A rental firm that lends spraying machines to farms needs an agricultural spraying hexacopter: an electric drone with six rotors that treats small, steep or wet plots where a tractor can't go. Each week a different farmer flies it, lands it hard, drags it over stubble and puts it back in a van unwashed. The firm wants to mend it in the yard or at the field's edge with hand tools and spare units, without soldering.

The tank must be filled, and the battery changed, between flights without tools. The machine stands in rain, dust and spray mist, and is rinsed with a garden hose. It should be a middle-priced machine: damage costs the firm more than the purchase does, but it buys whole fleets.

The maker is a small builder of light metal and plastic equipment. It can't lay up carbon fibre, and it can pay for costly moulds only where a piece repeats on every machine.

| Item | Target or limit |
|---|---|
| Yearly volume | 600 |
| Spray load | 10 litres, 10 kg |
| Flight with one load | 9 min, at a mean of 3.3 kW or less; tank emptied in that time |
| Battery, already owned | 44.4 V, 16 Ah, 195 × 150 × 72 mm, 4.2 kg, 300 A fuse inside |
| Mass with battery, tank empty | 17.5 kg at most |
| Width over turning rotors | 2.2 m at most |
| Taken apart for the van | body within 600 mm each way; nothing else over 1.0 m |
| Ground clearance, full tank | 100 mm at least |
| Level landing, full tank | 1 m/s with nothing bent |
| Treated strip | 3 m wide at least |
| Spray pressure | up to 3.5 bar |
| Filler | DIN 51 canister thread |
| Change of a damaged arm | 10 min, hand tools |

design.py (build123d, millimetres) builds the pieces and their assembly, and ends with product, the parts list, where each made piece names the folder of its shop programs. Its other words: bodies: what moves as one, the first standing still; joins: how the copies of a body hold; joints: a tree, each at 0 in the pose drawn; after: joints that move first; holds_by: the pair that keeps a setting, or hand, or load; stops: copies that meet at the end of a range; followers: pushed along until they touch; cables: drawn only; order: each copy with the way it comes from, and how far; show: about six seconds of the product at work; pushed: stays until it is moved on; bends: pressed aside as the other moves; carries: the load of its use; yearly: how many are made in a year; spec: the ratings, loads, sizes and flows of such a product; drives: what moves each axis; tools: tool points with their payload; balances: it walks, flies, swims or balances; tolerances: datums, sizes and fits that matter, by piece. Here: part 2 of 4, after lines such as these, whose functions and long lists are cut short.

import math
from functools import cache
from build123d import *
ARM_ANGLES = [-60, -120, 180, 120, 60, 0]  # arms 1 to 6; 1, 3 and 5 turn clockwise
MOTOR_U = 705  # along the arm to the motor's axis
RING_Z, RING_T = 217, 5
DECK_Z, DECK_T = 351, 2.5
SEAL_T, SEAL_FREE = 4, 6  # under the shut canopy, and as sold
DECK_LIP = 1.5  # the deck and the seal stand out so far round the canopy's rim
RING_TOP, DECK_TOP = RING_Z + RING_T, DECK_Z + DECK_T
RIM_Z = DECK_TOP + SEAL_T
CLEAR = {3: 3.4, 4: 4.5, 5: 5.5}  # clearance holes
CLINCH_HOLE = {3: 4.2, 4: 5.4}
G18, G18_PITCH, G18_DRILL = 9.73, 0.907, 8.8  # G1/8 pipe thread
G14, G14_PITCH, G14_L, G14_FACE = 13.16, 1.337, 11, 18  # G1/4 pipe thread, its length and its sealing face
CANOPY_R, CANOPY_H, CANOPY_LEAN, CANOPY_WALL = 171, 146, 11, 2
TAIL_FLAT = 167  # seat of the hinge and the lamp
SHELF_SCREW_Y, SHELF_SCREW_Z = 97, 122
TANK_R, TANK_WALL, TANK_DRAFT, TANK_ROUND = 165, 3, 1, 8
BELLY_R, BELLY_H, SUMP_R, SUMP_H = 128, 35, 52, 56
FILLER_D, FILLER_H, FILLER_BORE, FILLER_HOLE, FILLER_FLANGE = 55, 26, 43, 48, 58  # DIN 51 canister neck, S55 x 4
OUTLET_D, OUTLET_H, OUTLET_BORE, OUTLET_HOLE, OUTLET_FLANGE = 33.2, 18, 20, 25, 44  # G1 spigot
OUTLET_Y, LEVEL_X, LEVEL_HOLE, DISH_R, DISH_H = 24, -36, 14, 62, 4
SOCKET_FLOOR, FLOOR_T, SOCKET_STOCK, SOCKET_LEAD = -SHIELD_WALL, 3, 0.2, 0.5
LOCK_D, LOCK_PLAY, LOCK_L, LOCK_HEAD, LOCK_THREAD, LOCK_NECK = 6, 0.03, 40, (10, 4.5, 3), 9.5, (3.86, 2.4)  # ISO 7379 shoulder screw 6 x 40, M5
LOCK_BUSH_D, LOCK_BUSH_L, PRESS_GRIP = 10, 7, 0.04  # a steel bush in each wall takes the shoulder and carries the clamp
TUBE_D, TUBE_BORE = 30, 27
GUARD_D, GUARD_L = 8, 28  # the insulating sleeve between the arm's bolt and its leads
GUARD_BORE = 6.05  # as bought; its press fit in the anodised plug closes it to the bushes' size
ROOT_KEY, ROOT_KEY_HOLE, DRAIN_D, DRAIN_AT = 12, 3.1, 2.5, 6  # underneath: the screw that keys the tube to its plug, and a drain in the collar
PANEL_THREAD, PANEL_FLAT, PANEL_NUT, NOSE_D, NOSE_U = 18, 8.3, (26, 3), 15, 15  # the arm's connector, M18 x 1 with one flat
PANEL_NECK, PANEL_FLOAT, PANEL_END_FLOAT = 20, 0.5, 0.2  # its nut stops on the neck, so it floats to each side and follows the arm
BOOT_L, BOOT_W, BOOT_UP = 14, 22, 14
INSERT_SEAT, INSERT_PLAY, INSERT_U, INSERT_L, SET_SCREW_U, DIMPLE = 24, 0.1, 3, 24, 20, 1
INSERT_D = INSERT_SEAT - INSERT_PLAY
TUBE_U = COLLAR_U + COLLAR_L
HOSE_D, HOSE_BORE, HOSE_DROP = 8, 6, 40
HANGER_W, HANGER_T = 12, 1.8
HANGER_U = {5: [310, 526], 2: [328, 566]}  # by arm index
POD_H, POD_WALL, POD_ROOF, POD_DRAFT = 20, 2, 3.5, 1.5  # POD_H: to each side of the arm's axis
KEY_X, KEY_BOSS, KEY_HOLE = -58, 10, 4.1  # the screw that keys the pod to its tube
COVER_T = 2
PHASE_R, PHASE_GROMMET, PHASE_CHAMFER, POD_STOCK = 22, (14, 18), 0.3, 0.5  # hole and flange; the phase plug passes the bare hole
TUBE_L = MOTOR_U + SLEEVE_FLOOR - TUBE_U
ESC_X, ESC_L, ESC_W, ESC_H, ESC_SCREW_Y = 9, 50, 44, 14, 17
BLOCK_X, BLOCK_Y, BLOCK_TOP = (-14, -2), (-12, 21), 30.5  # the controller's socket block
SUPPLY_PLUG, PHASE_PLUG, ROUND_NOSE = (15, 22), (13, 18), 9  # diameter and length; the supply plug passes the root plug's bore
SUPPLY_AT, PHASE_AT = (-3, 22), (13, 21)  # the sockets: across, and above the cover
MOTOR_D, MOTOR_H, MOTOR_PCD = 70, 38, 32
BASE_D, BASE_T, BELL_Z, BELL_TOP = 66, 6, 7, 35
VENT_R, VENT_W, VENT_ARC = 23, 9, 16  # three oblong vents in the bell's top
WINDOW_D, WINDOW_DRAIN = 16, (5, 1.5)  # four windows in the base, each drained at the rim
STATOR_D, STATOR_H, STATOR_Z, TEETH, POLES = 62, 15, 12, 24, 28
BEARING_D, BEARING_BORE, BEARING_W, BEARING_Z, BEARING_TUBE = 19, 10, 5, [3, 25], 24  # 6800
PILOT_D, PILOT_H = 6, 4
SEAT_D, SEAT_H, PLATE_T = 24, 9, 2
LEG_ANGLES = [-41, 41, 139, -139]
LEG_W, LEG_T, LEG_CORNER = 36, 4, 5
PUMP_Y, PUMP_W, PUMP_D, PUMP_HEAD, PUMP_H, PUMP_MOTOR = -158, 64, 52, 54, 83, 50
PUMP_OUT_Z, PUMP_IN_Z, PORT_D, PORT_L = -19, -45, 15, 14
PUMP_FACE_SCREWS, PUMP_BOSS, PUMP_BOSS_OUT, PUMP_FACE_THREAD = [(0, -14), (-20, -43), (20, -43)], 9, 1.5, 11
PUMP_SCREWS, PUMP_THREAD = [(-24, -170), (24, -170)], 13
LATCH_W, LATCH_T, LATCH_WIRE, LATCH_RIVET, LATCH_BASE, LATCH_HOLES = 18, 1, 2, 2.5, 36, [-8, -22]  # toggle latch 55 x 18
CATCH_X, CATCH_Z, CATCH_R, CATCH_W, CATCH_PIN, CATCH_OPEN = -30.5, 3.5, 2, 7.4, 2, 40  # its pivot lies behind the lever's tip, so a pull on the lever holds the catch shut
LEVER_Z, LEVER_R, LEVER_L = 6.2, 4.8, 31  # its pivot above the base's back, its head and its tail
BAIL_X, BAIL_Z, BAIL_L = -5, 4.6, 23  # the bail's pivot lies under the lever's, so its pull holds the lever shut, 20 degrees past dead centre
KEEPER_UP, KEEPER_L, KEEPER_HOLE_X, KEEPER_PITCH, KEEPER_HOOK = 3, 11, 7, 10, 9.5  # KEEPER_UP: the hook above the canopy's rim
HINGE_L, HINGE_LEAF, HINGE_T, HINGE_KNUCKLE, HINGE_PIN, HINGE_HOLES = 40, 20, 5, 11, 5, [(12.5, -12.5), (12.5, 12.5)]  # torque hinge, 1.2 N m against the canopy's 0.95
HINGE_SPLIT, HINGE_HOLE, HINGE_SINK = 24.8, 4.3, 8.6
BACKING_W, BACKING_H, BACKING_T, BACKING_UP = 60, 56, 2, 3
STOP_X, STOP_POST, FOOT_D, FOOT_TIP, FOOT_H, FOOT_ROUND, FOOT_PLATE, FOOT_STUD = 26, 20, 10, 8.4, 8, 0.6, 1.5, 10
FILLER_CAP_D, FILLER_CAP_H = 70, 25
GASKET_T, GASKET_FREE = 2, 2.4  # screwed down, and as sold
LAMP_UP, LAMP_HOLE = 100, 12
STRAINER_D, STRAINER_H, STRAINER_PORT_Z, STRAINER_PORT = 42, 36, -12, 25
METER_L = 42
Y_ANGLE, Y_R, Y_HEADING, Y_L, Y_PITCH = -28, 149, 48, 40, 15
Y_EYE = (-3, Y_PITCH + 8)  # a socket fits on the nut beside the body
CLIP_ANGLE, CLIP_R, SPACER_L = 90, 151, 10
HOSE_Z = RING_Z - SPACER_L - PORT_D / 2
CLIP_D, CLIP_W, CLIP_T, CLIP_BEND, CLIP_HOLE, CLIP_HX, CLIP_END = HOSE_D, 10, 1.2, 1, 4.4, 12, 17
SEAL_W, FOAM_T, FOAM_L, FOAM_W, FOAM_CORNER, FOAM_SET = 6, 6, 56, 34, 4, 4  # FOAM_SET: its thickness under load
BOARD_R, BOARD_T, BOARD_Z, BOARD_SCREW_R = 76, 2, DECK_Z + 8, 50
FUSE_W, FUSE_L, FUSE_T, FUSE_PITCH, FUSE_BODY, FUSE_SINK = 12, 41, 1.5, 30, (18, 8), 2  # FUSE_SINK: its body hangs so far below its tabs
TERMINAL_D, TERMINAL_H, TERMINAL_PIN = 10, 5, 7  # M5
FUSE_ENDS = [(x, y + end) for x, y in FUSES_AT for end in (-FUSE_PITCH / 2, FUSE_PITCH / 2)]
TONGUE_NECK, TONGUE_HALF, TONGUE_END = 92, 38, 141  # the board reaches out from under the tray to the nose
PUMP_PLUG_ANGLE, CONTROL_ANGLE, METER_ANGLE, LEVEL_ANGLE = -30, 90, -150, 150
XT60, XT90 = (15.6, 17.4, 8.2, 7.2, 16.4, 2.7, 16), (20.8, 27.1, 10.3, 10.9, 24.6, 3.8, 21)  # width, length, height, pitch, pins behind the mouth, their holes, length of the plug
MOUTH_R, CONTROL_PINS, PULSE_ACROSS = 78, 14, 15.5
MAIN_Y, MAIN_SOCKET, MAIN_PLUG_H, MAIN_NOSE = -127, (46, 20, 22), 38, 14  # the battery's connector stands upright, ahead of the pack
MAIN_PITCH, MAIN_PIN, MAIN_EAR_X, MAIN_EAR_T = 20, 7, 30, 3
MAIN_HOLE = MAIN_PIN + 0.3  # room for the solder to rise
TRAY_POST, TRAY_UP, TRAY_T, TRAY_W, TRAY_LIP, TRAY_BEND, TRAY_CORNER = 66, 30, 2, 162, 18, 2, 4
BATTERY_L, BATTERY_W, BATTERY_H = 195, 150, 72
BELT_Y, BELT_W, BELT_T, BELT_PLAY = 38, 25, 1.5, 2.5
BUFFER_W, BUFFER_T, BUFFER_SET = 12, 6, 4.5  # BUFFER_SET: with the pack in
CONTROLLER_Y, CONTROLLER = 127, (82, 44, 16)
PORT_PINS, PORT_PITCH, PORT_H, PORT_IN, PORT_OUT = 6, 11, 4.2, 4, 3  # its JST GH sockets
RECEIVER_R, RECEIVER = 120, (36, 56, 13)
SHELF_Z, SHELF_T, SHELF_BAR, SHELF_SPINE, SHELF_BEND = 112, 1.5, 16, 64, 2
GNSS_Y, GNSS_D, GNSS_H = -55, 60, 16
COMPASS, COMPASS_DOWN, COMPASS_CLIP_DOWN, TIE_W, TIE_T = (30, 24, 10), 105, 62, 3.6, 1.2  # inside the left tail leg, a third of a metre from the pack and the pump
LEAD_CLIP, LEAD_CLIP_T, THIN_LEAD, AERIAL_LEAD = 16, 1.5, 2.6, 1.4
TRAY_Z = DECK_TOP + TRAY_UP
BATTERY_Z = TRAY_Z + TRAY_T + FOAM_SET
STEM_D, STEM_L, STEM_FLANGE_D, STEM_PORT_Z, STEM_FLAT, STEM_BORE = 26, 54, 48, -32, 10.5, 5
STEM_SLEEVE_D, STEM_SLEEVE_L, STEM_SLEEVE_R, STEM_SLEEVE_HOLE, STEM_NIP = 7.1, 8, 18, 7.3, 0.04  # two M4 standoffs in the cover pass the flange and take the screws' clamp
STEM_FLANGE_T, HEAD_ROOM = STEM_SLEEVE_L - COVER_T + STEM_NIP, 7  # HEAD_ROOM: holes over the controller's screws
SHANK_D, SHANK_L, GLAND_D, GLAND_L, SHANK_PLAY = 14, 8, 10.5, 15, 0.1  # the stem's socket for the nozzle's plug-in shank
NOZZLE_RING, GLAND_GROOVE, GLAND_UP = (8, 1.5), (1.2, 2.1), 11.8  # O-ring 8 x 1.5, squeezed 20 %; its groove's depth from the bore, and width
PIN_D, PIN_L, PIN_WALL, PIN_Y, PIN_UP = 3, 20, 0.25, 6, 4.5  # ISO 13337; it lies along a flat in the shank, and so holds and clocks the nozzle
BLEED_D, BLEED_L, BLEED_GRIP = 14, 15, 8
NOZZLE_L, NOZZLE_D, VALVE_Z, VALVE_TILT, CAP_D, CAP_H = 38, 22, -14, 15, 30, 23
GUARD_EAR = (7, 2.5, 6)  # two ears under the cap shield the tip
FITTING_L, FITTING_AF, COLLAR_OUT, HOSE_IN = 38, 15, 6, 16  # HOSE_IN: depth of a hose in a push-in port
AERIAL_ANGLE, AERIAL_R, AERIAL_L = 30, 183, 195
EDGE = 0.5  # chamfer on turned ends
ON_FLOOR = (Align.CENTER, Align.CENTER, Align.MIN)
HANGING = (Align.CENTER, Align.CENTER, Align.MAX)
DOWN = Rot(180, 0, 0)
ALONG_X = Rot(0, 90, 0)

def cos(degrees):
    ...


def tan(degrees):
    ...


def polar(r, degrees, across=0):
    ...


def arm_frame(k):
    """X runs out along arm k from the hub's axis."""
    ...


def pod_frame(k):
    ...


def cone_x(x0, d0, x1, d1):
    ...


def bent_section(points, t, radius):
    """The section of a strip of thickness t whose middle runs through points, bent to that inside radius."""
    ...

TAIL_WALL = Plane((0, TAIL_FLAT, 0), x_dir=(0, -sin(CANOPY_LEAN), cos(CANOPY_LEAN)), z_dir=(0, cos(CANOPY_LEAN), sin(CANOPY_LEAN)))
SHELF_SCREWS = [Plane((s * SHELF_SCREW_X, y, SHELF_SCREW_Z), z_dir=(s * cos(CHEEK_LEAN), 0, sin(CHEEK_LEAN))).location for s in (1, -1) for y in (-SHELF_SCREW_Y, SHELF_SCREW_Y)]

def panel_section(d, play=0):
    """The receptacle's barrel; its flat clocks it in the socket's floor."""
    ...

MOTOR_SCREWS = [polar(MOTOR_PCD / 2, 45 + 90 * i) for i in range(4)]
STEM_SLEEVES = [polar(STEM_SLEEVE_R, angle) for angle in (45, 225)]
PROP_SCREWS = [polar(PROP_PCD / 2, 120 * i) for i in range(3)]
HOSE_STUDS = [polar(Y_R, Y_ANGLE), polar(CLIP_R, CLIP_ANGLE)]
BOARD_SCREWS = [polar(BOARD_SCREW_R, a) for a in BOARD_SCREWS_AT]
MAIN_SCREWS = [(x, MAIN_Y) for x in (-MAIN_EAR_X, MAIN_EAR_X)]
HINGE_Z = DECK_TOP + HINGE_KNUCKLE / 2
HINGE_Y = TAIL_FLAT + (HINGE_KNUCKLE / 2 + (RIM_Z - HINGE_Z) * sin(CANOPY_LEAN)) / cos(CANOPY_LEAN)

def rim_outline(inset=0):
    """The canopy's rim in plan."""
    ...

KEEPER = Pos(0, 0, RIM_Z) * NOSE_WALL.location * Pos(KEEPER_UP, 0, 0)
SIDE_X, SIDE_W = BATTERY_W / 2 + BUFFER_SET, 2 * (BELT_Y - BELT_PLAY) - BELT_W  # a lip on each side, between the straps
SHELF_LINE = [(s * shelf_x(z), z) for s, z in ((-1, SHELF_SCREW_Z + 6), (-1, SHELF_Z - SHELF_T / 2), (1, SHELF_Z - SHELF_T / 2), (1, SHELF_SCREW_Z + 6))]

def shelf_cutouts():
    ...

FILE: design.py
def make_shelf():
    """Carries the satellite receiver under the roof and is its ground plane."""
    with BuildPart() as shelf:
        extrude(Plane.XZ * bent_section(SHELF_LINE, SHELF_T, SHELF_BEND), amount=SHELF_SCREW_Y + SHELF_BAR / 2, both=True)
        extrude(shelf_cutouts(), amount=CANOPY_H, dir=(0, 0, 1), mode=Mode.SUBTRACT)
        with Locations(*SHELF_SCREWS):
            Cylinder(CLINCH_HOLE[4] / 2, CANOPY_WALL + SHELF_T + 1, align=HANGING, mode=Mode.SUBTRACT)
    return shelf.part


def make_foam_pad():
    with BuildPart() as pad:
        with BuildSketch():
            RectangleRounded(FOAM_W, FOAM_L, FOAM_CORNER)
        extrude(amount=FOAM_T)
    return pad.part


def board_outline():
    neck = BOARD_R * tan(15)
    side = [(neck, -BOARD_R), (neck, -TONGUE_NECK), (TONGUE_HALF, neck - TONGUE_HALF - TONGUE_NECK), (TONGUE_HALF, -TONGUE_END)]
    with BuildSketch() as plan:
        Polygon(*[(-x, y) for x, y in side], *side[::-1], *[polar(BOARD_R / cos(15), angle) for angle in range(-45, 255, 30)], align=None)
        fillet([v for v in plan.vertices() if v.Y < 1 - BOARD_R], 2)
    return plan.sketch


def make_power_board():
    with BuildPart() as board:
        with BuildSketch():
            add(board_outline())
            with Locations(*BOARD_SCREWS, *MAIN_SCREWS):
                Circle(3.2 / 2, mode=Mode.SUBTRACT)
            for size, angles in ((XT90, ARM_ANGLES), (XT60, [PUMP_PLUG_ANGLE])):
                with Locations(*[polar(MOUTH_R - size[4], angle, side * size[3] / 2) for angle in angles for side in (-1, 1)]):
                    Circle(size[5] / 2, mode=Mode.SUBTRACT)
            with Locations(polar(MOUTH_R - XT60[4] + 3.65, PUMP_PLUG_ANGLE)):  # the signal pin
                Circle(1, mode=Mode.SUBTRACT)
            with Locations((-MAIN_PITCH / 2, MAIN_Y), (MAIN_PITCH / 2, MAIN_Y)):
                Circle(MAIN_HOLE / 2, mode=Mode.SUBTRACT)
            with Locations(*FUSE_ENDS):
                Circle(TERMINAL_PIN / 2 + 0.15, mode=Mode.SUBTRACT)
        extrude(amount=BOARD_T)
    return board.part


PORT_THREAD, STEM_CHAMFER, STEM_FLAT_UP = 9, 1.5, 10  # the ports are tapped three pitches past their fittings; STEM_FLAT_UP: the flats end so far above them
STEM_SOCKET = [(SHANK_D / 2 + EDGE, 0), (SHANK_D / 2, EDGE), (SHANK_D / 2, SHANK_L), (GLAND_D / 2 + 0.6, SHANK_L), (GLAND_D / 2, SHANK_L + 1.5), (GLAND_D / 2, GLAND_L)]  # radius, depth
NOZZLE_PIN = Pos(0, PIN_Y, PIN_UP) * ALONG_X  # from the stem's end


def make_nozzle_stem():
    """Hangs under a pod; the liquid enters by the side port and leaves downward. The pin's hole runs in line with the ports, and so does the nozzle's fan."""
    with BuildPart() as stem:
        Cylinder(STEM_FLANGE_D / 2, STEM_FLANGE_T, align=HANGING)
        Cylinder(STEM_D / 2, STEM_L, align=HANGING)
        chamfer(stem.edges().group_by(Axis.Z)[0], STEM_CHAMFER)
        with BuildSketch(Plane.XZ):  # the nozzle's socket and the passage
            Polygon((0, -STEM_L), *[(r, z - STEM_L) for r, z in STEM_SOCKET], (STEM_BORE / 2, GLAND_L - STEM_L), (STEM_BORE / 2, STEM_PORT_Z), (0, STEM_PORT_Z), align=None)
        revolve(axis=Axis.Z, mode=Mode.SUBTRACT)
        with Locations((0, 0, STEM_PORT_Z + STEM_FLAT_UP)), GridLocations(2 * STEM_FLAT + STEM_D, 0, 2, 1):
            Box(STEM_D, STEM_D, STEM_L, align=HANGING, mode=Mode.SUBTRACT)
        with Locations(*[Pos(s * STEM_FLAT, 0, STEM_PORT_Z) * Rot(0, s * 90, 0) for s in (-1, 1)]):  # G1/8 for the hose fitting and the bleed plug
            Cylinder(G18 / 2, PORT_THREAD, align=HANGING, mode=Mode.SUBTRACT)
            Cylinder(G18_DRILL / 2, STEM_FLAT, align=HANGING, mode=Mode.SUBTRACT)
        with Locations(Pos(0, 0, -STEM_L) * NOZZLE_PIN):
            Hole(PIN_D / 2)
        with Locations(*STEM_SLEEVES):
            Hole(STEM_SLEEVE_HOLE / 2)
        with Locations((0, -ESC_SCREW_Y), (0, ESC_SCREW_Y)):
            Hole(HEAD_ROOM / 2)
    return stem.part


HINGE = Pos(0, HINGE_Y, HINGE_Z) * Rot(0, 0, -90)  # the pin runs along its y, the fixed leaf lies at -x
HINGE_FIXED, HINGE_MOVING = (HINGE * Rot(0, fold, 0) * Pos(0, 0, -HINGE_KNUCKLE / 2) for fold in (0, CANOPY_LEAN - 90))
LEAF_SCREWS = [HINGE_MOVING * Pos(x, y, 0) for x, y in HINGE_HOLES]
KEEPER_SCREWS = [KEEPER * Pos(KEEPER_HOLE_X, s * KEEPER_PITCH / 2, 0) for s in (-1, 1)]
CANOPY = Pos(0, 0, RIM_Z)
LAMP = CANOPY * TAIL_WALL.location * Pos(LAMP_UP, 0, 0)
BACKING = CANOPY * TAIL_WALL.location * Pos(BACKING_UP + BACKING_H / 2, 0, -CANOPY_WALL) * DOWN
CANOPY_HOLES = [*[(p, CLEAR[4]) for p in SHELF_SCREWS], *[(CANOPY.inverse() * p, CLEAR[4]) for p in LEAF_SCREWS], *[(CANOPY.inverse() * p, CLEAR[3]) for p in KEEPER_SCREWS],
                (CANOPY.inverse() * LAMP, LAMP_HOLE + 0.2)]


def make_hinge_backing():
    """Spreads the hinge's torque and the stops' push over the canopy's thin wall."""
    with BuildPart() as plate:
        with BuildSketch():
            RectangleRounded(BACKING_H, BACKING_W, 4)
            with Locations(*[tuple((BACKING.inverse() * p).position)[:2] for p in LEAF_SCREWS]):
                Circle(CLEAR[4] / 2, mode=Mode.SUBTRACT)
        extrude(amount=BACKING_T)
    return plate.part


# ---------------------------------------------------------------- bought: motor, a 6215 outrunner; its mounting face lies on z = 0
def make_motor_base():
    with BuildPart() as base:
        Cylinder(BASE_D / 2, BASE_T, align=ON_FLOOR)
        Cylinder(BEARING_TUBE / 2, BEARING_Z[1] + BEARING_W, align=ON_FLOOR)
        Hole(BEARING_D / 2 - 1.5)
        Cylinder(BEARING_D / 2, BEARING_Z[0] + BEARING_W, align=ON_FLOOR, mode=Mode.SUBTRACT)
        with Locations((0, 0, BEARING_Z[1])):
            Cylinder(BEARING_D / 2, BEARING_W, align=ON_FLOOR, mode=Mode.SUBTRACT)
        with PolarLocations(PHASE_R, 4):
            Hole(WINDOW_D / 2)
            Box(BASE_D / 2, *WINDOW_DRAIN, align=(Align.MIN, Align.CENTER, Align.MIN), mode=Mode.SUBTRACT)
        with Locations(*MOTOR_SCREWS):
            Hole(2)
    return base.part


def stator_lamination():
    with BuildSketch() as sheet:
        Circle(STATOR_D / 2)
        Circle(STATOR_D / 2 - 1.2, mode=Mode.SUBTRACT)
        with PolarLocations(STATOR_D / 2, TEETH, 180 / TEETH):
            Rectangle(4, 1.6, mode=Mode.SUBTRACT)
        with PolarLocations(STATOR_D / 2 - 6.5, TEETH):
            Rectangle(12, 2.6)
        Circle(STATOR_D / 2 - 11)
        Circle(BEARING_TUBE / 2, mode=Mode.SUBTRACT)
    return sheet.sketch


def make_motor_stator():
    with BuildPart() as core:
        extrude(Pos(0, 0, STATOR_Z) * stator_lamination(), amount=STATOR_H)
    return core.part


def make_motor_windings():
    with BuildPart() as coil:
        with BuildSketch(Plane.YZ.offset(STATOR_D / 2 - 10.5)):
            with Locations((0, STATOR_Z + STATOR_H / 2)):
                RectangleRounded(5.2, STATOR_H + 6, 2)
                Rectangle(2.6, STATOR_H, mode=Mode.SUBTRACT)
        extrude(amount=9)
    with BuildPart() as windings:
        with Locations((0, 0, STATOR_Z - 4)):  # the ring of links between the coils
            Cylinder(STATOR_D / 2 - 2.5, 1.6, align=ON_FLOOR)
            Cylinder(STATOR_D / 2 - 10, 1.6, align=ON_FLOOR, mode=Mode.SUBTRACT)
        with PolarLocations(0, TEETH):
            add(coil.part)
    return windings.part


def make_motor_bell():
    r, shaft, pilot, top = MOTOR_D / 2, BEARING_BORE / 2 - 0.01, PILOT_D / 2 - 0.025, BEARING_Z[1] + BEARING_W
    with BuildPart() as bell:
        with BuildSketch(Plane.XZ):
            Polygon((0, 1.4), (6.4, 1.4), (6.4, BEARING_Z[0] - 0.02), (shaft, BEARING_Z[0] - 0.02), (shaft, top), (6.4, top), (6.4, top + 0.6), (11, top + 0.6), (13, MOTOR_H - 2.5), (r - 1.7, BELL_TOP - 2),
                    (r - 1.7, BELL_Z), (r, BELL_Z), (r, BELL_TOP - 1), (r - 1, BELL_TOP), (SEAT_D / 2 + 1, MOTOR_H), (pilot, MOTOR_H), (pilot, MOTOR_H + PILOT_H - 0.4), (pilot - 0.4, MOTOR_H + PILOT_H), (0, MOTOR_H + PILOT_H), align=None)
        revolve(axis=Axis.Z)
        with Locations((0, 0, BELL_TOP - 4)), PolarLocations(r - 1, 18):  # cooling slots round the rim
            Box(4, 8, 2.6, mode=Mode.SUBTRACT)
        with BuildSketch(Plane.XY.offset(MOTOR_H)):
            with PolarLocations(0, 3, 20):
                SlotArc(Edge.make_circle(VENT_R, start_angle=-VENT_ARC / 2, end_angle=VENT_ARC / 2), VENT_W)
        extrude(amount=-6, mode=Mode.SUBTRACT)
        with Locations(*[(x, y, MOTOR_H) for x, y in PROP_SCREWS]):
            Cylinder(1.5, 7, align=HANGING, mode=Mode.SUBTRACT)
    return bell.part


def make_motor_magnets():
    with BuildPart() as ring:
        with BuildSketch(Plane.XY.offset(STATOR_Z)):
            Circle(MOTOR_D / 2 - 1.7)
            Circle(STATOR_D / 2 + 0.4, mode=Mode.SUBTRACT)
            with PolarLocations(STATOR_D / 2, POLES):
                Rectangle(3.6, 1.2, mode=Mode.SUBTRACT)
        extrude(amount=STATOR_H)
    return ring.part


def tube(d, bore, length):
    with BuildPart() as part:
        Cylinder(d / 2, length, align=ON_FLOOR)
        Hole(bore / 2)
    return part.part


def make_motor_bearing():
    return tube(BEARING_D, BEARING_BORE, BEARING_W)


def make_arm_tube():
    with BuildPart() as arm:
        add(tube(TUBE_D, TUBE_BORE, TUBE_L))
        with Locations(Pos(-TUBE_D / 2, 0, MOTOR_U + KEY_X - TUBE_U) * Rot(0, -90, 0)):  # takes the pod's key screw
            Hole(KEY_HOLE / 2, 4)
        with Locations(Pos(TUBE_D / 2, 0, ROOT_KEY) * Rot(0, 90, 0)):  # and the root plug's, on the opposite side
            Hole(ROOT_KEY_HOLE / 2, 4)
    return arm.part


def case(size, corner=3):
    with BuildPart() as box:
        with BuildSketch():
            RectangleRounded(size[0], size[1], corner)
        extrude(amount=size[2])
        chamfer(box.edges().group_by(Axis.Z)[-1], 1)
    return box.part


SUPPLY_PORT = Pos(BLOCK_X[0], *SUPPLY_AT) * Rot(0, 0, 180)  # each x points out of its socket: the supply toward the tube, the phases away from it
PHASE_PORT = Pos(BLOCK_X[1], *PHASE_AT)


def round_nose(size, grip=0):
    """The flat keys it."""
    with BuildSketch(Plane.YZ) as nose:
        Circle((size[0] - 3 + grip) / 2)
        with Locations((0, (size[0] - 3 + grip) / 2)):
            Rectangle(size[0], 2, mode=Mode.SUBTRACT)
    return nose.sketch


def round_plug(size):
    """Moulded on its leads; its socket's mouth is at x = 0."""
    with BuildPart() as plug:
        add(cone_x(0, size[0], size[1], size[0]))
        chamfer(plug.edges().group_by(Axis.X)[-1], 1)
        extrude(round_nose(size, 0.06), amount=0.2 - ROUND_NOSE)
    return plug.part


def make_supply_plug():
    return round_plug(SUPPLY_PLUG)


def make_phase_plug():
    return round_plug(PHASE_PLUG)


def make_motor_controller():
    with BuildPart() as unit:
        with Locations((ESC_X, 0)):
            add(case((ESC_L, ESC_W, ESC_H), 6))
        with Locations((sum(BLOCK_X) / 2, sum(BLOCK_Y) / 2)):
            add(case((BLOCK_X[1] - BLOCK_X[0], BLOCK_Y[1] - BLOCK_Y[0], BLOCK_TOP), 1.5))
        for port, size in ((SUPPLY_PORT, SUPPLY_PLUG), (PHASE_PORT, PHASE_PLUG)):
            extrude(port * round_nose(size), amount=-ROUND_NOSE, mode=Mode.SUBTRACT)
        with Locations((0, -ESC_SCREW_Y), (0, ESC_SCREW_Y)):
            Cylinder(1.5, 7, align=ON_FLOOR, mode=Mode.SUBTRACT)
    return unit.part


# ---------------------------------------------------------------- bought: the way of the liquid
def push_in_port(length, bore=HOSE_BORE):
    """The room in a push-in port whose mouth is at the origin and faces +z."""
    with BuildPart() as room:
        Cylinder(HOSE_D / 2 - 0.04, HOSE_IN, align=HANGING)
        Cylinder(bore / 2, length, align=HANGING)
    return room.part


PUMP_OUT = Pos(PUMP_W / 2 + PORT_L, 0, PUMP_OUT_Z) * Rot(0, 90, 0)
PUMP_IN = Pos(0, PUMP_D / 2 + PORT_L, PUMP_IN_Z) * Rot(-90, 0, 0)
PUMP_FACE = [Pos(x, -PUMP_D / 2 - PUMP_BOSS_OUT, z) * Rot(90, 0, 0) for x, z in PUMP_FACE_SCREWS]


def make_pump():
    """Its feet lie on z = 0; the ribbed head is above, the motor hangs below."""
    with BuildPart() as pump:
        with BuildSketch(Plane.XY.offset(-3)):
            RectangleRounded(PUMP_W - 5, PUMP_D - 5, 8)
        extrude(amount=3 - PUMP_HEAD)
        with BuildSketch(*[Plane.XY.offset(-3 - i * (PUMP_HEAD - 7) / 5) for i in range(6)]):
            RectangleRounded(PUMP_W, PUMP_D, 10)
        extrude(amount=-4)
        with Locations(*[(x, 0) for x, _ in PUMP_SCREWS]):
            Box(9, PUMP_D - 14, 3, align=HANGING)
        with Locations((0, 0, -PUMP_HEAD)):
            Cylinder(PUMP_MOTOR / 2, PUMP_H - PUMP_HEAD, align=HANGING)
        fillet(pump.edges().group_by(Axis.Z)[0], 4)
        with Locations(*PUMP_FACE):  # the bosses of the head's three screws
            Cylinder(PUMP_BOSS / 2, 8, align=HANGING)
            Cylinder(2, PUMP_FACE_THREAD, align=HANGING, mode=Mode.SUBTRACT)
        with Locations(PUMP_OUT, PUMP_IN):
            Cylinder(PORT_D / 2, PORT_L + 4, align=HANGING)
        with Locations(PUMP_OUT):
            add(push_in_port(PUMP_W / 2 + PORT_L), mode=Mode.SUBTRACT)
        with Locations(PUMP_IN):
            add(push_in_port(PUMP_D / 2 + PORT_L), mode=Mode.SUBTRACT)
        with Locations((0, 0, PUMP_OUT_Z + 5)):  # the chamber
            Cylinder(12, PUMP_OUT_Z - PUMP_IN_Z + 10, align=HANGING, mode=Mode.SUBTRACT)
        with Locations(*[(x, y - PUMP_Y) for x, y in PUMP_SCREWS]):
            Cylinder(2, PUMP_THREAD, align=HANGING, mode=Mode.SUBTRACT)
    return pump.part


def welded_neck(d, length, bore, hole, flange):
    """Spun into a hole in the tank's wall, which lies below z = 0."""
    with BuildPart() as neck:
        with BuildSketch(Plane.XZ):
            Polygon((bore / 2, -TANK_WALL), (hole / 2 - 0.6, -TANK_WALL), (hole / 2 - 0.1, 0.5 - TANK_WALL), (hole / 2 - 0.1, 0), (flange / 2, 0), (flange / 2, 3), (d / 2, 3),
                    (d / 2, length - 0.8), (d / 2 - 0.8, length), (bore / 2, length), align=None)
        revolve(axis=Axis.Z)
    return neck.part


def make_filler_neck():
    return welded_neck(FILLER_D, FILLER_H, FILLER_BORE, FILLER_HOLE, FILLER_FLANGE)


def make_outlet_spigot():
    return welded_neck(OUTLET_D, OUTLET_H, OUTLET_BORE, OUTLET_HOLE, OUTLET_FLANGE)


def make_filler_cap():
    """The tank's neck ends on z = 0."""
    with BuildPart() as cap:
        with BuildSketch(Plane.XY.offset(GASKET_T + 3)):
            Circle(FILLER_CAP_D / 2)
            with PolarLocations(FILLER_CAP_D / 2 + 3, 12):
                Circle(5, mode=Mode.SUBTRACT)
        extrude(amount=-FILLER_CAP_H)
        with Locations((0, 0, GASKET_T)):
            Cylinder(FILLER_D / 2, FILLER_CAP_H, align=HANGING, mode=Mode.SUBTRACT)
        with Locations((0, 0, GASKET_T + 3)):  # the vent valve
            Cylinder(8, 2, align=ON_FLOOR)
    return cap.part


def make_filler_gasket():
    return tube(FILLER_D, FILLER_BORE, GASKET_FREE)


def make_outlet_gasket():
    return tube(OUTLET_D, OUTLET_BORE + 2, GASKET_FREE)


def make_port_gasket():
    return tube(G14_FACE, G14, GASKET_FREE)


def make_strainer():
    """Screws on the tank's outlet, whose end lies on z = 0."""
    with BuildPart() as bowl:
        with BuildSketch(Plane.XY.offset(12)):
            RegularPolygon(STRAINER_D / 2 + 2, 8)
        extrude(amount=-14)
        Cylinder(STRAINER_D / 2 - 3, STRAINER_H, align=HANGING)
        fillet(bowl.edges().group_by(Axis.Z)[0], 5)
        with Locations(Pos(0, -STRAINER_PORT, STRAINER_PORT_Z) * Rot(90, 0, 0)):
            Cylinder(G14_FACE / 2 + 0.5, 12, align=HANGING)
            Cylinder(G14 / 2, G14_L, align=HANGING, mode=Mode.SUBTRACT)
            Cylinder(4, STRAINER_PORT, align=HANGING, mode=Mode.SUBTRACT)
        with Locations((0, 0, -GASKET_T)):
            Cylinder(OUTLET_D / 2, 15, align=ON_FLOOR, mode=Mode.SUBTRACT)
        Cylinder(OUTLET_BORE / 2 + 1, STRAINER_H - 4, align=HANGING, mode=Mode.SUBTRACT)
    return bowl.part


def make_flow_meter():
    """Its thread points to -z, its push-in port to +z."""
    with BuildPart() as meter:
        Cylinder(G14_FACE / 2 + 0.5, METER_L, align=ON_FLOOR)
        Cylinder(G14 / 2, G14_L, align=HANGING)
        with Locations(Pos(0, 0, 16) * Rot(0, 90, 0)):
            Cylinder(12, 22)
        with Locations((0, 0, METER_L)):
            add(push_in_port(METER_L + G14_L), mode=Mode.SUBTRACT)
    return meter.part


def make_level_switch():
    """Pushed into the tank's floor from below, which lies on z = 0."""
    with BuildPart() as switch:
        with BuildSketch(Plane.XZ):
            Polygon((0, -14), (6, -14), (6, -4), (10, -4), (10, 0), (LEVEL_HOLE / 2 + 0.2, 0), (LEVEL_HOLE / 2 + 0.2, TANK_WALL + 0.3), (LEVEL_HOLE / 2 + 0.8, TANK_WALL + 0.6), (5, 8), (5, 16), (0, 20), align=None)
        revolve(axis=Axis.Z)
    return switch.part


Y_PORTS = [Pos(-Y_L / 2, 0, 0) * Rot(0, -90, 0), *[Pos(Y_L / 2, y, 0) * Rot(0, 90, 0) for y in (-Y_PITCH / 2, Y_PITCH / 2)]]  # in, right, left


def make_y_piece():
    with BuildPart() as y:
        with Locations(*Y_PORTS):
            Cylinder(PORT_D / 2 - 0.2, HOSE_IN + 1, align=HANGING)
        Box(14, Y_PITCH + PORT_D, PORT_D)
        with Locations(*Y_PORTS):
            add(push_in_port(HOSE_IN + 2), mode=Mode.SUBTRACT)
        with Locations((0, 0, 0)):
            Box(7, Y_PITCH + HOSE_BORE + 3, HOSE_BORE + 2, mode=Mode.SUBTRACT)
        with Locations((*Y_EYE, PORT_D / 2)):  # its fixing eye
            with Locations((0, -2)):
                Box(12, 16, 4, align=HANGING)
            Hole(CLEAR[4] / 2)
    return y.part


def make_hose_clip():
    r, b = CLIP_D / 2 + CLIP_T / 2, CLIP_BEND + CLIP_T / 2  # to the middle of the band: the loop, the upper leg's bend
    zl, zu = r + CLIP_T / 2, 1.5 * CLIP_T + 0.2
    fall = math.asin((zl - zu - b) / (r + b))
    xb = (r + b) * math.cos(fall)
    deg = math.degrees(fall)
    with BuildPart() as band:
        with BuildLine(Plane.XZ) as path:
            Line((CLIP_END, CLIP_T / 2), (0, CLIP_T / 2))
            CenterArc((0, zl), r, -90, -270 - deg)
            CenterArc((xb, zu + b), b, 180 - deg, 90 + deg)
            Line((xb, zu), (CLIP_END, zu))
        with BuildSketch(Plane(origin=(CLIP_END, 0, CLIP_T / 2), x_dir=(0, 1, 0), z_dir=(-1, 0, 0))):
            Rectangle(CLIP_W, CLIP_T)
        sweep(path=path.line)
        with Locations((CLIP_HX, 0)):
            Cylinder(CLIP_HOLE / 2, 10, mode=Mode.SUBTRACT)
        fillet(band.edges().filter_by(Axis.Z).group_by(Axis.X)[-1], 0.4 * CLIP_W)  # the legs' rounded ends
    return band.part


def make_hose_fitting():
    with BuildPart() as body:
        Cylinder(FITTING_AF / 2 - 0.2, FITTING_L, align=ON_FLOOR)
        chamfer(body.edges().group_by(Axis.Z)[-1], 1)
        with BuildSketch(Plane.XY.offset(10)):
            RegularPolygon(FITTING_AF / 2, 6, major_radius=False)
        extrude(amount=16)
        Cylinder(G18 / 2, 6, align=HANGING)
        with Locations((0, 0, FITTING_L + COLLAR_OUT)):
            add(push_in_port(FITTING_L + COLLAR_OUT + 6), mode=Mode.SUBTRACT)
    return body.part


def make_fitting_collar():
    return tube(FITTING_AF, HOSE_D + 0.1, COLLAR_OUT)


def make_bleed_plug():
    """Loosened by hand to let the air out of the hose."""
    with BuildPart() as plug:
        Cylinder(BLEED_D / 2 - 1, BLEED_L, align=ON_FLOOR)
        with BuildSketch(Plane.XY.offset(BLEED_L)):
            Circle(BLEED_D / 2)
            with PolarLocations(BLEED_D / 2 + 0.3, 12):
                Circle(1, mode=Mode.SUBTRACT)
        extrude(amount=-BLEED_GRIP)
        Cylinder(G18 / 2, 6, align=HANGING)
    return plug.part


def make_nozzle_body():
    with BuildPart() as body:
        Cylinder(NOZZLE_D / 2, NOZZLE_L, align=HANGING)
        with BuildSketch(Plane.XZ):  # the plug-in shank with its O-ring's groove
            pilot, seal, root = (SHANK_D - SHANK_PLAY) / 2, (GLAND_D - SHANK_PLAY) / 2, GLAND_D / 2 - GLAND_GROOVE[0]
            step, low, high, top = SHANK_L - EDGE, GLAND_UP - GLAND_GROOVE[1] / 2, GLAND_UP + GLAND_GROOVE[1] / 2, GLAND_L - EDGE
            Polygon((0, 0), (pilot, 0), (pilot, step - EDGE), (pilot - EDGE, step), (seal, step), (seal, low), (root, low), (root, high), (seal, high), (seal, top - EDGE), (seal - EDGE, top), (0, top), align=None)
        revolve(axis=Axis.Z)
        with Locations((0, PIN_Y + PIN_D / 2, PIN_UP)):  # the flat that the pin lies on, in line with the valve and the cap's bayonet
            Box(SHANK_D, 2 * PIN_D + SHANK_PLAY, PIN_D + SHANK_PLAY, mode=Mode.SUBTRACT)
        with Locations(Pos(0, 0, VALVE_Z) * Rot(0, -90 - VALVE_TILT, 0)):  # the anti-drip valve and its cap
            Cylinder(8.5, 30, align=ON_FLOOR)
            with Locations((0, 0, 26)):
                Cylinder(12.5, 15, align=ON_FLOOR)
                Box(30, 4, 15, align=ON_FLOOR)
                Box(4, 30, 15, align=ON_FLOOR)
        Hole(STEM_BORE / 2)
    return body.part


def make_nozzle_ring():
    with BuildPart() as ring:
        Torus(sum(NOZZLE_RING) / 2, NOZZLE_RING[1] / 2)
    return ring.part


def make_nozzle_pin():
    with BuildPart() as pin:
        Cylinder(PIN_D / 2, PIN_L)
        chamfer(pin.edges().filter_by(GeomType.CIRCLE), PIN_WALL / 2)
        Hole(PIN_D / 2 - PIN_WALL)
        with Locations((0, PIN_D / 2)):  # its slot faces away from the shank
            Box(0.3, PIN_D, PIN_L, mode=Mode.SUBTRACT)
    return pin.part


def make_nozzle_cap():
    """Shuts by a quarter turn against a stop, and keys the tip."""
    with BuildPart() as cap:
        with BuildSketch(Plane.XZ):
            Polygon((NOZZLE_D / 2, 4), (CAP_D / 2, 4), (CAP_D / 2, -9), (CAP_D / 2 - 4, 4 - CAP_H), (6, 4 - CAP_H), (6, 0), (NOZZLE_D / 2, 0), align=None)
        revolve(axis=Axis.Z)
        with PolarLocations(CAP_D / 2, 2):  # the wings that turn it
            with Locations((0, 0, -5)):
                Box(7, 3, 14)
        with Locations((0, 0, 4 - CAP_H)), GridLocations(0, CAP_D - 12, 1, 2):
            Box(*GUARD_EAR, align=HANGING)
        chamfer(cap.edges().filter_by(Axis.Y).group_by(Axis.Z)[0], 2)
    return cap.part


def make_nozzle_tip():
    with BuildPart() as tip:
        Cylinder(6, CAP_H, align=HANGING)
        chamfer(tip.edges().group_by(Axis.Z)[0], 2)
        Cylinder(STEM_BORE / 2, CAP_H - 3, align=HANGING, mode=Mode.SUBTRACT)
        Hole(0.6)
        with Locations((0, 0, -CAP_H)):  # the slit spreads a fan across the line of flight
            Box(12, 1.2, 3, mode=Mode.SUBTRACT)
    return tip.part


STRAINER = Pos(0, OUTLET_Y, RING_TOP - SUMP_H - OUTLET_H)

METER = STRAINER * Pos(0, -STRAINER_PORT - GASKET_T, STRAINER_PORT_Z) * Rot(90, 0, 0)
PUMP = Pos(0, PUMP_Y, RING_Z)
Y_PIECE = Pos(*HOSE_STUDS[0], HOSE_Z) * Rot(0, 0, Y_HEADING) * Pos(-Y_EYE[0], -Y_EYE[1], 0)
HOSE_CLIP = Pos(*HOSE_STUDS[1], RING_Z - SPACER_L) * Rot(0, 0, CLIP_ANGLE) * Pos(-CLIP_HX, 0, 0) * Rot(180, 0, 0)
NOZZLE_ARMS = list(HANGER_U)
STEM = Pos(0, 0, -POD_H - COVER_T)
FITTING, BLEED = (STEM * Pos(s * STEM_FLAT, 0, STEM_PORT_Z) * Rot(0, s * 90, 0) for s in (-1, 1))


def way(place, x=0, y=0, z=1):
    """A direction of that frame."""
    return (place * Pos(x, y, z)).position - place.position


def hose(start, through, end):
    """A hose from one push-in port to another, by way of points (place, direction)."""
    marks = [(start.position + way(start, z=3), way(start)), *[(Vector(p), Vector(d).normalized()) for p, d in through], (end.position + way(end, z=3), -way(end))]
    with BuildPart() as part:
        with BuildLine() as path:
            Line(start.position - way(start, z=HOSE_IN), marks[0][0])
            for (a, da), (b, db) in zip(marks, marks[1:]):
                reach = (b - a).length / 3
                if da.get_angle(b - a) + db.get_angle(b - a) < 0.01:
                    Line(a, b)
                else:
                    Bezier(a, a + da * reach, b - db * reach, b)
            Line(marks[-1][0], end.position - way(end, z=HOSE_IN))
        with BuildSketch(Plane(start.position - way(start, z=HOSE_IN), z_dir=way(start))):
            Circle(HOSE_D / 2)
            Circle(HOSE_BORE / 2, mode=Mode.SUBTRACT)
        sweep(path=path.wire())
    return part.part


def under_arm(k):
    """Straight through the eye of each hanger."""
    return [((arm_frame(k) * Pos(u + s * (HANGER_W / 2 + 1), 0, -HOSE_DROP)).position, way(arm_frame(k), 1, 0, 0)) for u in HANGER_U[k] for s in (-1, 1)]


def nozzle_port(k):
    return pod_frame(k) * FITTING * Pos(0, 0, FITTING_L + COLLAR_OUT)


def make_suction_hose():
    return hose(METER * Pos(0, 0, METER_L), [], PUMP * PUMP_IN)


def make_feed_hose():
    return hose(PUMP * PUMP_OUT, [], Y_PIECE * Y_PORTS[0])


def make_right_hose():
    return hose(Y_PIECE * Y_PORTS[1], [((238, -22, 231), (1, 0.42, 0.62)), *under_arm(5)], nozzle_port(5))


def make_left_hose():
    r, z = CLIP_R - CLIP_HX, RING_Z - SPACER_L - CLIP_T - HOSE_D / 2
    round_the_tail = [((*polar(r + 20, 0), HOSE_Z - 1), (*polar(1, 116), 0)), ((*polar(r, LEG_ANGLES[1]), HOSE_Z - 2), (*polar(1, LEG_ANGLES[1] + 90), 0)),
                      ((6, r, z), (-1, 0, 0)), ((-6, r, z), (-1, 0, 0)), ((*polar(r, LEG_ANGLES[2]), HOSE_Z - 2), (*polar(1, LEG_ANGLES[2] + 85), 0))]
    return hose(Y_PIECE * Y_PORTS[2], [*round_the_tail, ((-215, 18, 208), (-1, -0.3, 0.5)), *under_arm(2)], nozzle_port(2))


# ---------------------------------------------------------------- bought: latch, hinge and seal
LEVER_W = LATCH_W - 2 * LATCH_WIRE - 2
LEVER_TOP = LEVER_Z + LEVER_R


def make_latch_base():
    """Its back lies on z = 0; two ears carry the lever's rivet above the origin."""
    wide, ear = LEVER_W - 2 * LATCH_T - 0.3, LEVER_R - LATCH_T - 0.3
    with BuildPart() as base:
        with Locations(((ear - LATCH_BASE) / 2, 0)):
            Box(LATCH_BASE + ear, wide, LATCH_T, align=ON_FLOOR)
        fillet(base.edges().filter_by(Axis.Z).group_by(Axis.X)[0], wide / 3)
        with BuildSketch(Plane.XZ.offset(wide / 2), Plane.XZ.offset(LATCH_T - wide / 2)):
            with Locations((0, LEVER_Z)):
                Circle(ear)
                Rectangle(2 * ear, LEVER_Z, align=(Align.CENTER, Align.MAX))
            with Locations((CATCH_X, CATCH_Z)):
                Circle(CATCH_R)
                Rectangle(2 * CATCH_R, CATCH_Z, align=(Align.CENTER, Align.MAX))
        extrude(amount=-LATCH_T)
        with Locations(*[(x, 0) for x in LATCH_HOLES]):
            Hole(1.6)
        with Locations(Pos(0, 0, LEVER_Z) * Rot(90, 0, 0)):
            Cylinder(LATCH_RIVET / 2, LEVER_W + 1.4)
            with Locations((0, 0, -LEVER_W / 2 - 0.4), (0, 0, LEVER_W / 2 + 0.4)):
                Cylinder(0.8 * LATCH_RIVET, 0.6)
        with Locations(Pos(CATCH_X, 0, CATCH_Z) * Rot(90, 0, 0)):
            Cylinder(CATCH_PIN / 2, wide + 0.8)
    return base.part


def make_latch_lever():
    """A channel over the base, with a finger tab."""
    inside, knee = LEVER_W - 2 * LATCH_T, -0.85 * LEVER_L
    with BuildPart() as lever:
        with BuildSketch(Plane.XZ):
            for centre, r in (((0, LEVER_Z), LEVER_R), ((BAIL_X, BAIL_Z), LATCH_WIRE / 2 + LATCH_T), ((-0.72 * LEVER_L, LEVER_TOP - LATCH_T), LATCH_T)):
                with Locations(centre):
                    Circle(r)
            make_hull()
        extrude(amount=LEVER_W / 2, both=True)
        with Locations((0, 0, LEVER_TOP - LATCH_T)):
            Box(2 * LEVER_L, inside, LEVER_TOP, align=HANGING, mode=Mode.SUBTRACT)
            Box(LEVER_L, inside, 4 * LATCH_T, align=(Align.MIN, Align.CENTER, Align.CENTER), mode=Mode.SUBTRACT)
        with BuildSketch(Plane.XZ):
            under = [(-0.7 * LEVER_L, LEVER_TOP - LATCH_T), (knee, LEVER_TOP - LATCH_T), (-LEVER_L, LEVER_TOP + LATCH_T)]
            Polygon(*[(x, z + LATCH_T) for x, z in under], *under[::-1], align=None)
        extrude(amount=LEVER_W / 2, both=True)
        fillet(lever.edges().filter_by(Axis.Z).group_by(Axis.X)[0], LEVER_W / 7)
        for x, z, d in ((0, LEVER_Z, LATCH_RIVET), (BAIL_X, BAIL_Z, LATCH_WIRE)):
            with Locations(Pos(x, 0, z) * Rot(90, 0, 0)):
                Hole(d / 2 + 0.05)
    return lever.part


def make_latch_catch():
    """A spring holds its hook over the lever's tip; a thumb pushes it down, and the closing lever rides over its slope."""
    tip, top = -LEVER_L, LEVER_TOP + 2 * LATCH_T
    with BuildPart() as catch:
        with BuildSketch(Plane.XZ):
            with Locations((CATCH_X, CATCH_Z)):
                Circle(CATCH_R)
            Polygon((tip - 2, CATCH_Z), (tip - 0.5, CATCH_Z), (tip - 0.5, top + 0.3), (tip + 2, top + 0.3), (tip + 2, top + 0.8), (tip - 0.5, top + 3), (tip - 0.5, top + 5), (tip - 2, top + 5), align=None)
        extrude(amount=CATCH_W / 2, both=True)
        with Locations(Pos(CATCH_X, 0, CATCH_Z) * Rot(90, 0, 0)):
            Hole(CATCH_PIN / 2 + 0.05)
    return catch.part


def make_latch_bail():
    """A wire loop whose ends turn in through the lever's flanges; its pivot runs along y through the origin."""
    y, end = (LATCH_W - LATCH_WIRE) / 2, LEVER_W / 2 - LATCH_T
    with BuildPart() as bail:
        with BuildLine():
            FilletPolyline((0, -end), (0, -y), (BAIL_L, -y), (BAIL_L, y), (0, y), (0, end), radius=0.75 * LATCH_WIRE)
        with BuildSketch(Plane.XZ.offset(end)):
            Circle(LATCH_WIRE / 2)
        sweep()
    return bail.part


def make_latch_keeper():
    """The bail bears on the hook at x = 0; the hook curls over it."""
    top = BAIL_Z + 0.75 * LATCH_WIRE
    with BuildPart() as keeper:
        with BuildSketch():
            RectangleRounded(KEEPER_L, LATCH_W, 1.5, align=(Align.MIN, Align.CENTER))
        extrude(amount=LATCH_T)
        with BuildSketch(Plane.XZ):
            with Locations((LATCH_WIRE, top)):
                Circle(LATCH_WIRE + LATCH_T)
                Circle(LATCH_WIRE, mode=Mode.SUBTRACT)
                Rectangle(top, top, align=(Align.MAX, Align.MIN), mode=Mode.INTERSECT)
            with Locations((0, LATCH_T)):
                Rectangle(LATCH_T, top - LATCH_T, align=(Align.MAX, Align.MIN))
            with BuildLine():
                CenterArc((0, LATCH_T), LATCH_T, 180, 90)
                Polyline((0, 0), (0, LATCH_T), (-LATCH_T, LATCH_T))
            make_face()
        extrude(amount=KEEPER_HOOK / 2, both=True)
        with Locations((KEEPER_HOLE_X, -KEEPER_PITCH / 2), (KEEPER_HOLE_X, KEEPER_PITCH / 2)):
            Hole(1.6)
    return keeper.part


def hinge_leaf(side, low, high):
    """Its back lies on z = 0, and the pin runs along y; the leaf's barrel reaches from low to high on it."""
    r, inner = HINGE_KNUCKLE / 2, HINGE_KNUCKLE / 2 + 0.3
    with BuildPart() as leaf:
        with Locations((side * (HINGE_LEAF + inner) / 2, 0)):
            Box(HINGE_LEAF - inner, HINGE_L, HINGE_T, align=ON_FLOOR)
        fillet(leaf.edges().filter_by(Axis.Z).sort_by(lambda e: side * e.center().X)[-2:], 3)
        chamfer(leaf.faces().sort_by(Axis.Z)[-1].edges().sort_by(lambda e: side * e.center().X)[1:], 0.6)
        with Locations((side * (inner + 0.1) / 2, (low + high) / 2)):
            Box(inner + 0.1, high - low, HINGE_T, align=ON_FLOOR)
        with Locations(Pos(0, (low + high) / 2, r) * Rot(90, 0, 0)):
            Cylinder(r, high - low)
            Cylinder(HINGE_PIN / 2 + 0.02, high - low, mode=Mode.SUBTRACT)
        with Locations(*[(side * x, y, HINGE_T) for x, y in HINGE_HOLES]):
            CounterSinkHole(HINGE_HOLE / 2, HINGE_SINK / 2, counter_sink_angle=90)
    return leaf.part


def make_hinge_fixed_leaf():
    return hinge_leaf(-1, -HINGE_L / 2, HINGE_SPLIT - HINGE_L / 2)


def make_hinge_moving_leaf():
    return hinge_leaf(1, HINGE_SPLIT - HINGE_L / 2 + 0.2, HINGE_L / 2)


def make_hinge_pin():
    with BuildPart() as pin:
        with Locations(Pos(0, 0, HINGE_KNUCKLE / 2) * Rot(90, 0, 0)):
            Cylinder(HINGE_PIN / 2, HINGE_L - 1)
    return pin.part


def make_stop_rubber():
    with BuildPart() as foot:
        Cone(FOOT_TIP / 2, FOOT_D / 2, FOOT_H, align=HANGING)
        fillet(foot.edges().group_by(Axis.Z)[0], FOOT_ROUND)
        Cylinder(FOOT_D / 2 - 1, FOOT_PLATE, align=HANGING, mode=Mode.SUBTRACT)
    return foot.part


def make_stop_plate():
    """The steel plate and stud that the rubber is bonded to."""
    with BuildPart() as plate:
        Cylinder(2, FOOT_STUD, align=ON_FLOOR)
        chamfer(plate.edges().group_by(Axis.Z)[-1], 0.4)
        Cylinder(FOOT_D / 2 - 1, FOOT_PLATE, align=HANGING)
    return plate.part


def make_rim_seal():
    """A foam strip under the canopy's rim, trimmed at the hinge; its ends butt on the aerial's lead."""
    with BuildPart() as seal:
        with BuildSketch():
            add(rim_outline(-DECK_LIP))
            add(rim_outline(SEAL_W - DECK_LIP), mode=Mode.SUBTRACT)
            with Locations((0, TAIL_FLAT + 4.8)):
                Rectangle(HINGE_L + 2, 10, mode=Mode.SUBTRACT)
            with Locations(Rot(0, 0, AERIAL_ANGLE) * Pos(CANOPY_R, 0)):
                Rectangle(20, AERIAL_LEAD, mode=Mode.SUBTRACT)
        extrude(amount=SEAL_FREE)
    return seal.part


# ---------------------------------------------------------------- bought: electrics
def make_battery():
    with BuildPart() as pack:
        Box(BATTERY_W, BATTERY_L, BATTERY_H, align=ON_FLOOR)
        fillet(pack.edges(), 4)
    return pack.part


def buffer_strip(length):
    """A foam strip between a lip of the tray and the pack."""
    with BuildPart() as strip:
        Box(length, BUFFER_T, BUFFER_W, align=(Align.CENTER, Align.MAX, Align.CENTER))
    return strip.part


def make_tray_buffer():
    return buffer_strip(BATTERY_W - 20)


def make_side_buffer():
    return buffer_strip(SIDE_W - 2 * TRAY_CORNER)


def make_battery_strap():
    high = BATTERY_Z + BATTERY_H - TRAY_Z
    with BuildPart() as belt:
        with BuildSketch(Plane.XZ):
            with Locations((0, high / 2)):
                RectangleRounded(BATTERY_W + 2 * BELT_T, high + 2 * BELT_T, 2)
                Rectangle(BATTERY_W, high, mode=Mode.SUBTRACT)
        extrude(amount=BELT_W / 2, both=True)
        with Locations((BATTERY_W / 2 + BELT_T + 1.5, 0, high / 2 + 10)):  # its buckle
            Box(3, BELT_W + 6, 14)
    return belt.part


CONTROL_PORT = Pos(0, -CONTROLLER[1] / 2, CONTROLLER[2] / 2) * Rot(0, 0, -90)  # each x points out of its socket
PORTS = [Pos(s * CONTROLLER[0] / 2, i * PORT_PITCH, CONTROLLER[2] / 2) * Rot(0, 0, 90 - 90 * s) for s, i in ((-1, 1), (-1, 0), (-1, -1), (1, 1))]  # lamp, GNSS, compass, radio


def signal_plug(pins, grip=0.06):
    """A JST GH plug in its socket, whose mouth is at x = 0. The cut corners key it."""
    with BuildPart() as plug:
        with BuildSketch(Plane.YZ.offset(-PORT_IN)) as section:
            Rectangle(1.25 * pins + 1.5 + grip, PORT_H + grip)
            chamfer(section.vertices().group_by(Axis.Y)[0], 1)
        extrude(amount=PORT_IN + PORT_OUT)
    return plug.part


def make_port_plug():
    return signal_plug(PORT_PINS)


def make_control_plug():
    return signal_plug(CONTROL_PINS)


def make_flight_controller():
    with BuildPart() as unit:
        add(case(CONTROLLER, 6))
        with Locations(*PORTS):
            add(signal_plug(PORT_PINS, 0), mode=Mode.SUBTRACT)
        with Locations(CONTROL_PORT):
            add(signal_plug(CONTROL_PINS, 0), mode=Mode.SUBTRACT)
    return unit.part


def make_compass():
    return case(COMPASS)


def make_compass_tie():
    """Round the compass and its leg, whose inner face is z = 0."""
    side = [(LEG_W / 2, -LEG_T), (LEG_W / 2, 0), (COMPASS[1] / 2, COMPASS[2] - 1), (COMPASS[1] / 2 - 1, COMPASS[2])]
    with BuildPart() as tie:
        with BuildSketch(Plane.YZ):
            bundle = Polygon(*side, *[(-y, z) for y, z in side[::-1]], align=None)
            offset(amount=TIE_T)
            add(bundle, mode=Mode.SUBTRACT)
        extrude(amount=TIE_W / 2, both=True)
        with Locations((0, 0, COMPASS[2])):  # its head
            Box(6.2, 6.4, 4.6, align=ON_FLOOR)
    return tie.part


def make_radio_receiver():
    return case(RECEIVER)


def make_satellite_receiver():
    with BuildPart() as puck:
        Cylinder(GNSS_D / 2, GNSS_H, align=ON_FLOOR)
        fillet(puck.edges().group_by(Axis.Z)[-1], 7)
    return puck.part


def make_aerial():
    """A whip that hangs from an SMA bulkhead; the deck's underside is z = 0."""
    with BuildPart() as whip:
        with BuildSketch(Plane.XZ):
            Polygon((0, -AERIAL_L), (2.5, -AERIAL_L), (3, -95), (5, -85), (5.5, 0), (3.175, 0), (3.175, DECK_T + 5), (0, DECK_T + 5), align=None)
        revolve(axis=Axis.Z)
    return whip.part


def nut_blank(flats, bore, height):
    with BuildPart() as nut:
        with BuildSketch():
            RegularPolygon(flats / 2, 6, major_radius=False)
            Circle(bore / 2, mode=Mode.SUBTRACT)
        extrude(amount=height)
    return nut.part


def make_aerial_nut():
    return nut_blank(8, 6.35, 2)


def make_status_lamp():
    with BuildPart() as lamp:
        Cylinder(LAMP_HOLE / 2 + 2, 5, align=ON_FLOOR)
        fillet(lamp.edges().group_by(Axis.Z)[-1], 3.5)
        Cylinder(LAMP_HOLE / 2, 12, align=HANGING)
    return lamp.part


def make_lamp_nut():
    return nut_blank(15, LAMP_HOLE, 3)


def power_socket(size):
    """Lies on the board; its mouth is at x = 0 and faces +x. The cut corners key it."""
    with BuildPart() as socket:
        with Locations((-size[1] / 2, 0)):
            Box(size[1], size[0], size[2], align=ON_FLOOR)
        extrude(plug_nose(size), amount=-8, mode=Mode.SUBTRACT)
    return socket.part


def plug_nose(size, grip=0):
    with BuildSketch(Plane.YZ) as nose:
        with Locations((0, size[2] / 2)):
            Rectangle(size[0] - 2 + grip, size[2] - 2 + grip)
        chamfer(nose.vertices().group_by(Axis.X)[-1], 2)
    return nose.sketch


def power_plug(size):
    with BuildPart() as plug:
        with Locations((size[6] / 2, 0)):
            Box(size[6], size[0], size[2], align=ON_FLOOR)
        chamfer(plug.edges().filter_by(Axis.X), 1)
        extrude(plug_nose(size, 0.06), amount=-7.8)
    return plug.part


def make_arm_socket():
    return power_socket(XT90)


def make_arm_plug():
    return power_plug(XT90)


def make_pump_socket():
    return power_socket(XT60)


def make_pump_plug():
    return power_plug(XT60)


def main_nose(grip=0):
    """The cut corners key it."""
    with BuildSketch(Plane.XY.offset(MAIN_SOCKET[2])) as nose:
        Rectangle(MAIN_SOCKET[0] - 4 + grip, MAIN_SOCKET[1] - 4 + grip)
        chamfer(nose.vertices().group_by(Axis.X)[-1], 4)
    return nose.sketch


def make_battery_socket():
    """Stands on the board; screws through its ears take the plug's push and pull."""
    with BuildPart() as socket:
        with BuildSketch():
            SlotCenterToCenter(2 * MAIN_EAR_X, 12)
        extrude(amount=MAIN_EAR_T)
        add(case(MAIN_SOCKET))
        extrude(main_nose(), amount=-MAIN_NOSE - 0.2, mode=Mode.SUBTRACT)
        with Locations((-MAIN_EAR_X, 0), (MAIN_EAR_X, 0)):
            Hole(CLEAR[3] / 2)
    return socket.part


def make_battery_plug():
    with BuildPart() as plug:
        with Locations((0, 0, MAIN_SOCKET[2])):
            add(case((*MAIN_SOCKET[:2], MAIN_PLUG_H)))
        with BuildSketch(*[Plane.XY.offset(MAIN_SOCKET[2] + MAIN_PLUG_H - z) for z in range(6, 30, 6)]):  # ribs for the fingers
            RectangleRounded(MAIN_SOCKET[0] + 2, MAIN_SOCKET[1] + 2, 4)
        extrude(amount=2)
        extrude(main_nose(0.06), amount=-MAIN_NOSE)
    return plug.part


def make_fuse_terminal():
    """Soldered into the board; takes one end of a fuse."""
    with BuildPart() as terminal:
        Cylinder(TERMINAL_D / 2, TERMINAL_H, align=ON_FLOOR)
        Cylinder(TERMINAL_PIN / 2, BOARD_T, align=HANGING)
        Hole(2.5)
    return terminal.part


def make_motor_fuse():
    """Its tabs lie on z = 0."""
    with BuildPart() as fuse:
        Box(FUSE_W, FUSE_L, FUSE_T, align=ON_FLOOR)
        with Locations((0, 0, -FUSE_SINK)):
            Box(FUSE_W, *FUSE_BODY, align=ON_FLOOR)
        with Locations((0, -FUSE_PITCH / 2), (0, FUSE_PITCH / 2)):
            Hole(CLEAR[5] / 2)
    return fuse.part


def nose_section(play=0):
    """The receptacle's nose round its two power and two signal contacts; the flat keys it."""
    with BuildSketch(Plane.YZ) as nose:
        Circle(NOSE_D / 2 + play)
        with Locations((0, NOSE_D / 2 + play)):
            Rectangle(NOSE_D, 3, mode=Mode.SUBTRACT)
    return nose.sketch


def make_arm_receptacle():
    """Floats in a socket's floor between its flange and its nut; its leads leave the boot upward."""
    back = SOCKET_FLOOR - FLOOR_T
    with BuildPart() as receptacle:
        extrude(nose_section(), amount=NOSE_U)
        chamfer(receptacle.edges().group_by(Axis.X)[-1], 1)
        extrude(Pos(back, 0, 0) * panel_section(PANEL_THREAD), amount=1 - back)
        extrude(Pos(back, 0, 0) * panel_section(PANEL_NECK), amount=FLOOR_T + PANEL_END_FLOAT)
        add(cone_x(back - 2, PANEL_NUT[0], back, PANEL_NUT[0]))
        with BuildSketch(Plane.YZ.offset(back)):
            Circle(BOOT_W / 2)
            Rectangle(BOOT_W, BOOT_UP, align=(Align.CENTER, Align.MIN))
        extrude(amount=-BOOT_L)
    return receptacle.part


def make_receptacle_nut():
    with BuildPart() as nut:
        add(tube(PANEL_NUT[0], PANEL_THREAD, PANEL_NUT[1]))
        with Locations((0, 0, PANEL_NUT[1])), PolarLocations(PANEL_NUT[0] / 2, 4):  # slots for a tube spanner
            Box(3, 3, 3, mode=Mode.SUBTRACT)
    return nut.part


def make_arm_connector():
    """Lies against a shoulder in the root plug and mates as the arm slides home; the set screw's tip clocks it by the dimple."""
    with BuildPart() as insert:
        add(cone_x(INSERT_U, INSERT_D, INSERT_U + INSERT_L, INSERT_D))
        extrude(nose_section(0.1), amount=NOSE_U + 0.5, mode=Mode.SUBTRACT)
        chamfer(insert.edges().group_by(Axis.X)[0] + insert.edges().group_by(Axis.X)[-1], EDGE)
        with Locations(Pos(SET_SCREW_U, 0, DIMPLE - INSERT_D / 2) * DOWN):
            Cylinder(1.55, 2 * DIMPLE, align=ON_FLOOR, mode=Mode.SUBTRACT)
    return insert.part


def press_bush(d, bore, length):
    """For a reamed hole of diameter d, round the arm's bolt."""
    with BuildPart() as bush:
        add(tube(d + PRESS_GRIP, bore, length))
        chamfer(bush.edges().filter_by(GeomType.CIRCLE), 0.2)
    return bush.part


def make_bolt_sleeve():
    return press_bush(GUARD_D, GUARD_BORE, GUARD_L)


def make_socket_bush():
    """The first tightening slides it onto the plug's flat, so that head, bushes, plug and nut clamp metal on metal."""
    return press_bush(LOCK_BUSH_D, LOCK_D, LOCK_BUSH_L)


def make_arm_bolt():
    """The ground shoulder keys the arm, and ends inside the far bush, so that the nut clamps."""
    with BuildPart() as bolt:
        Cylinder(LOCK_HEAD[0] / 2, LOCK_HEAD[1], align=ON_FLOOR)
        chamfer(bolt.edges().group_by(Axis.Z)[-1], 0.4)
        with BuildSketch(Plane.XY.offset(LOCK_HEAD[1])):
            RegularPolygon(LOCK_HEAD[2] / 2, 6, major_radius=False)
        extrude(amount=-2.4, mode=Mode.SUBTRACT)
        Cylinder((LOCK_D - LOCK_PLAY) / 2, LOCK_L, align=HANGING)
        chamfer(bolt.edges().group_by(Axis.Z)[0], 0.3)
        Cylinder(LOCK_NECK[0] / 2, LOCK_L + LOCK_NECK[1], align=HANGING)
        with Locations((0, 0, -LOCK_L - LOCK_NECK[1])):
            Cylinder(2.5, LOCK_THREAD - LOCK_NECK[1], align=HANGING)
        chamfer(bolt.edges().group_by(Axis.Z)[0], EDGE)
    return bolt.part
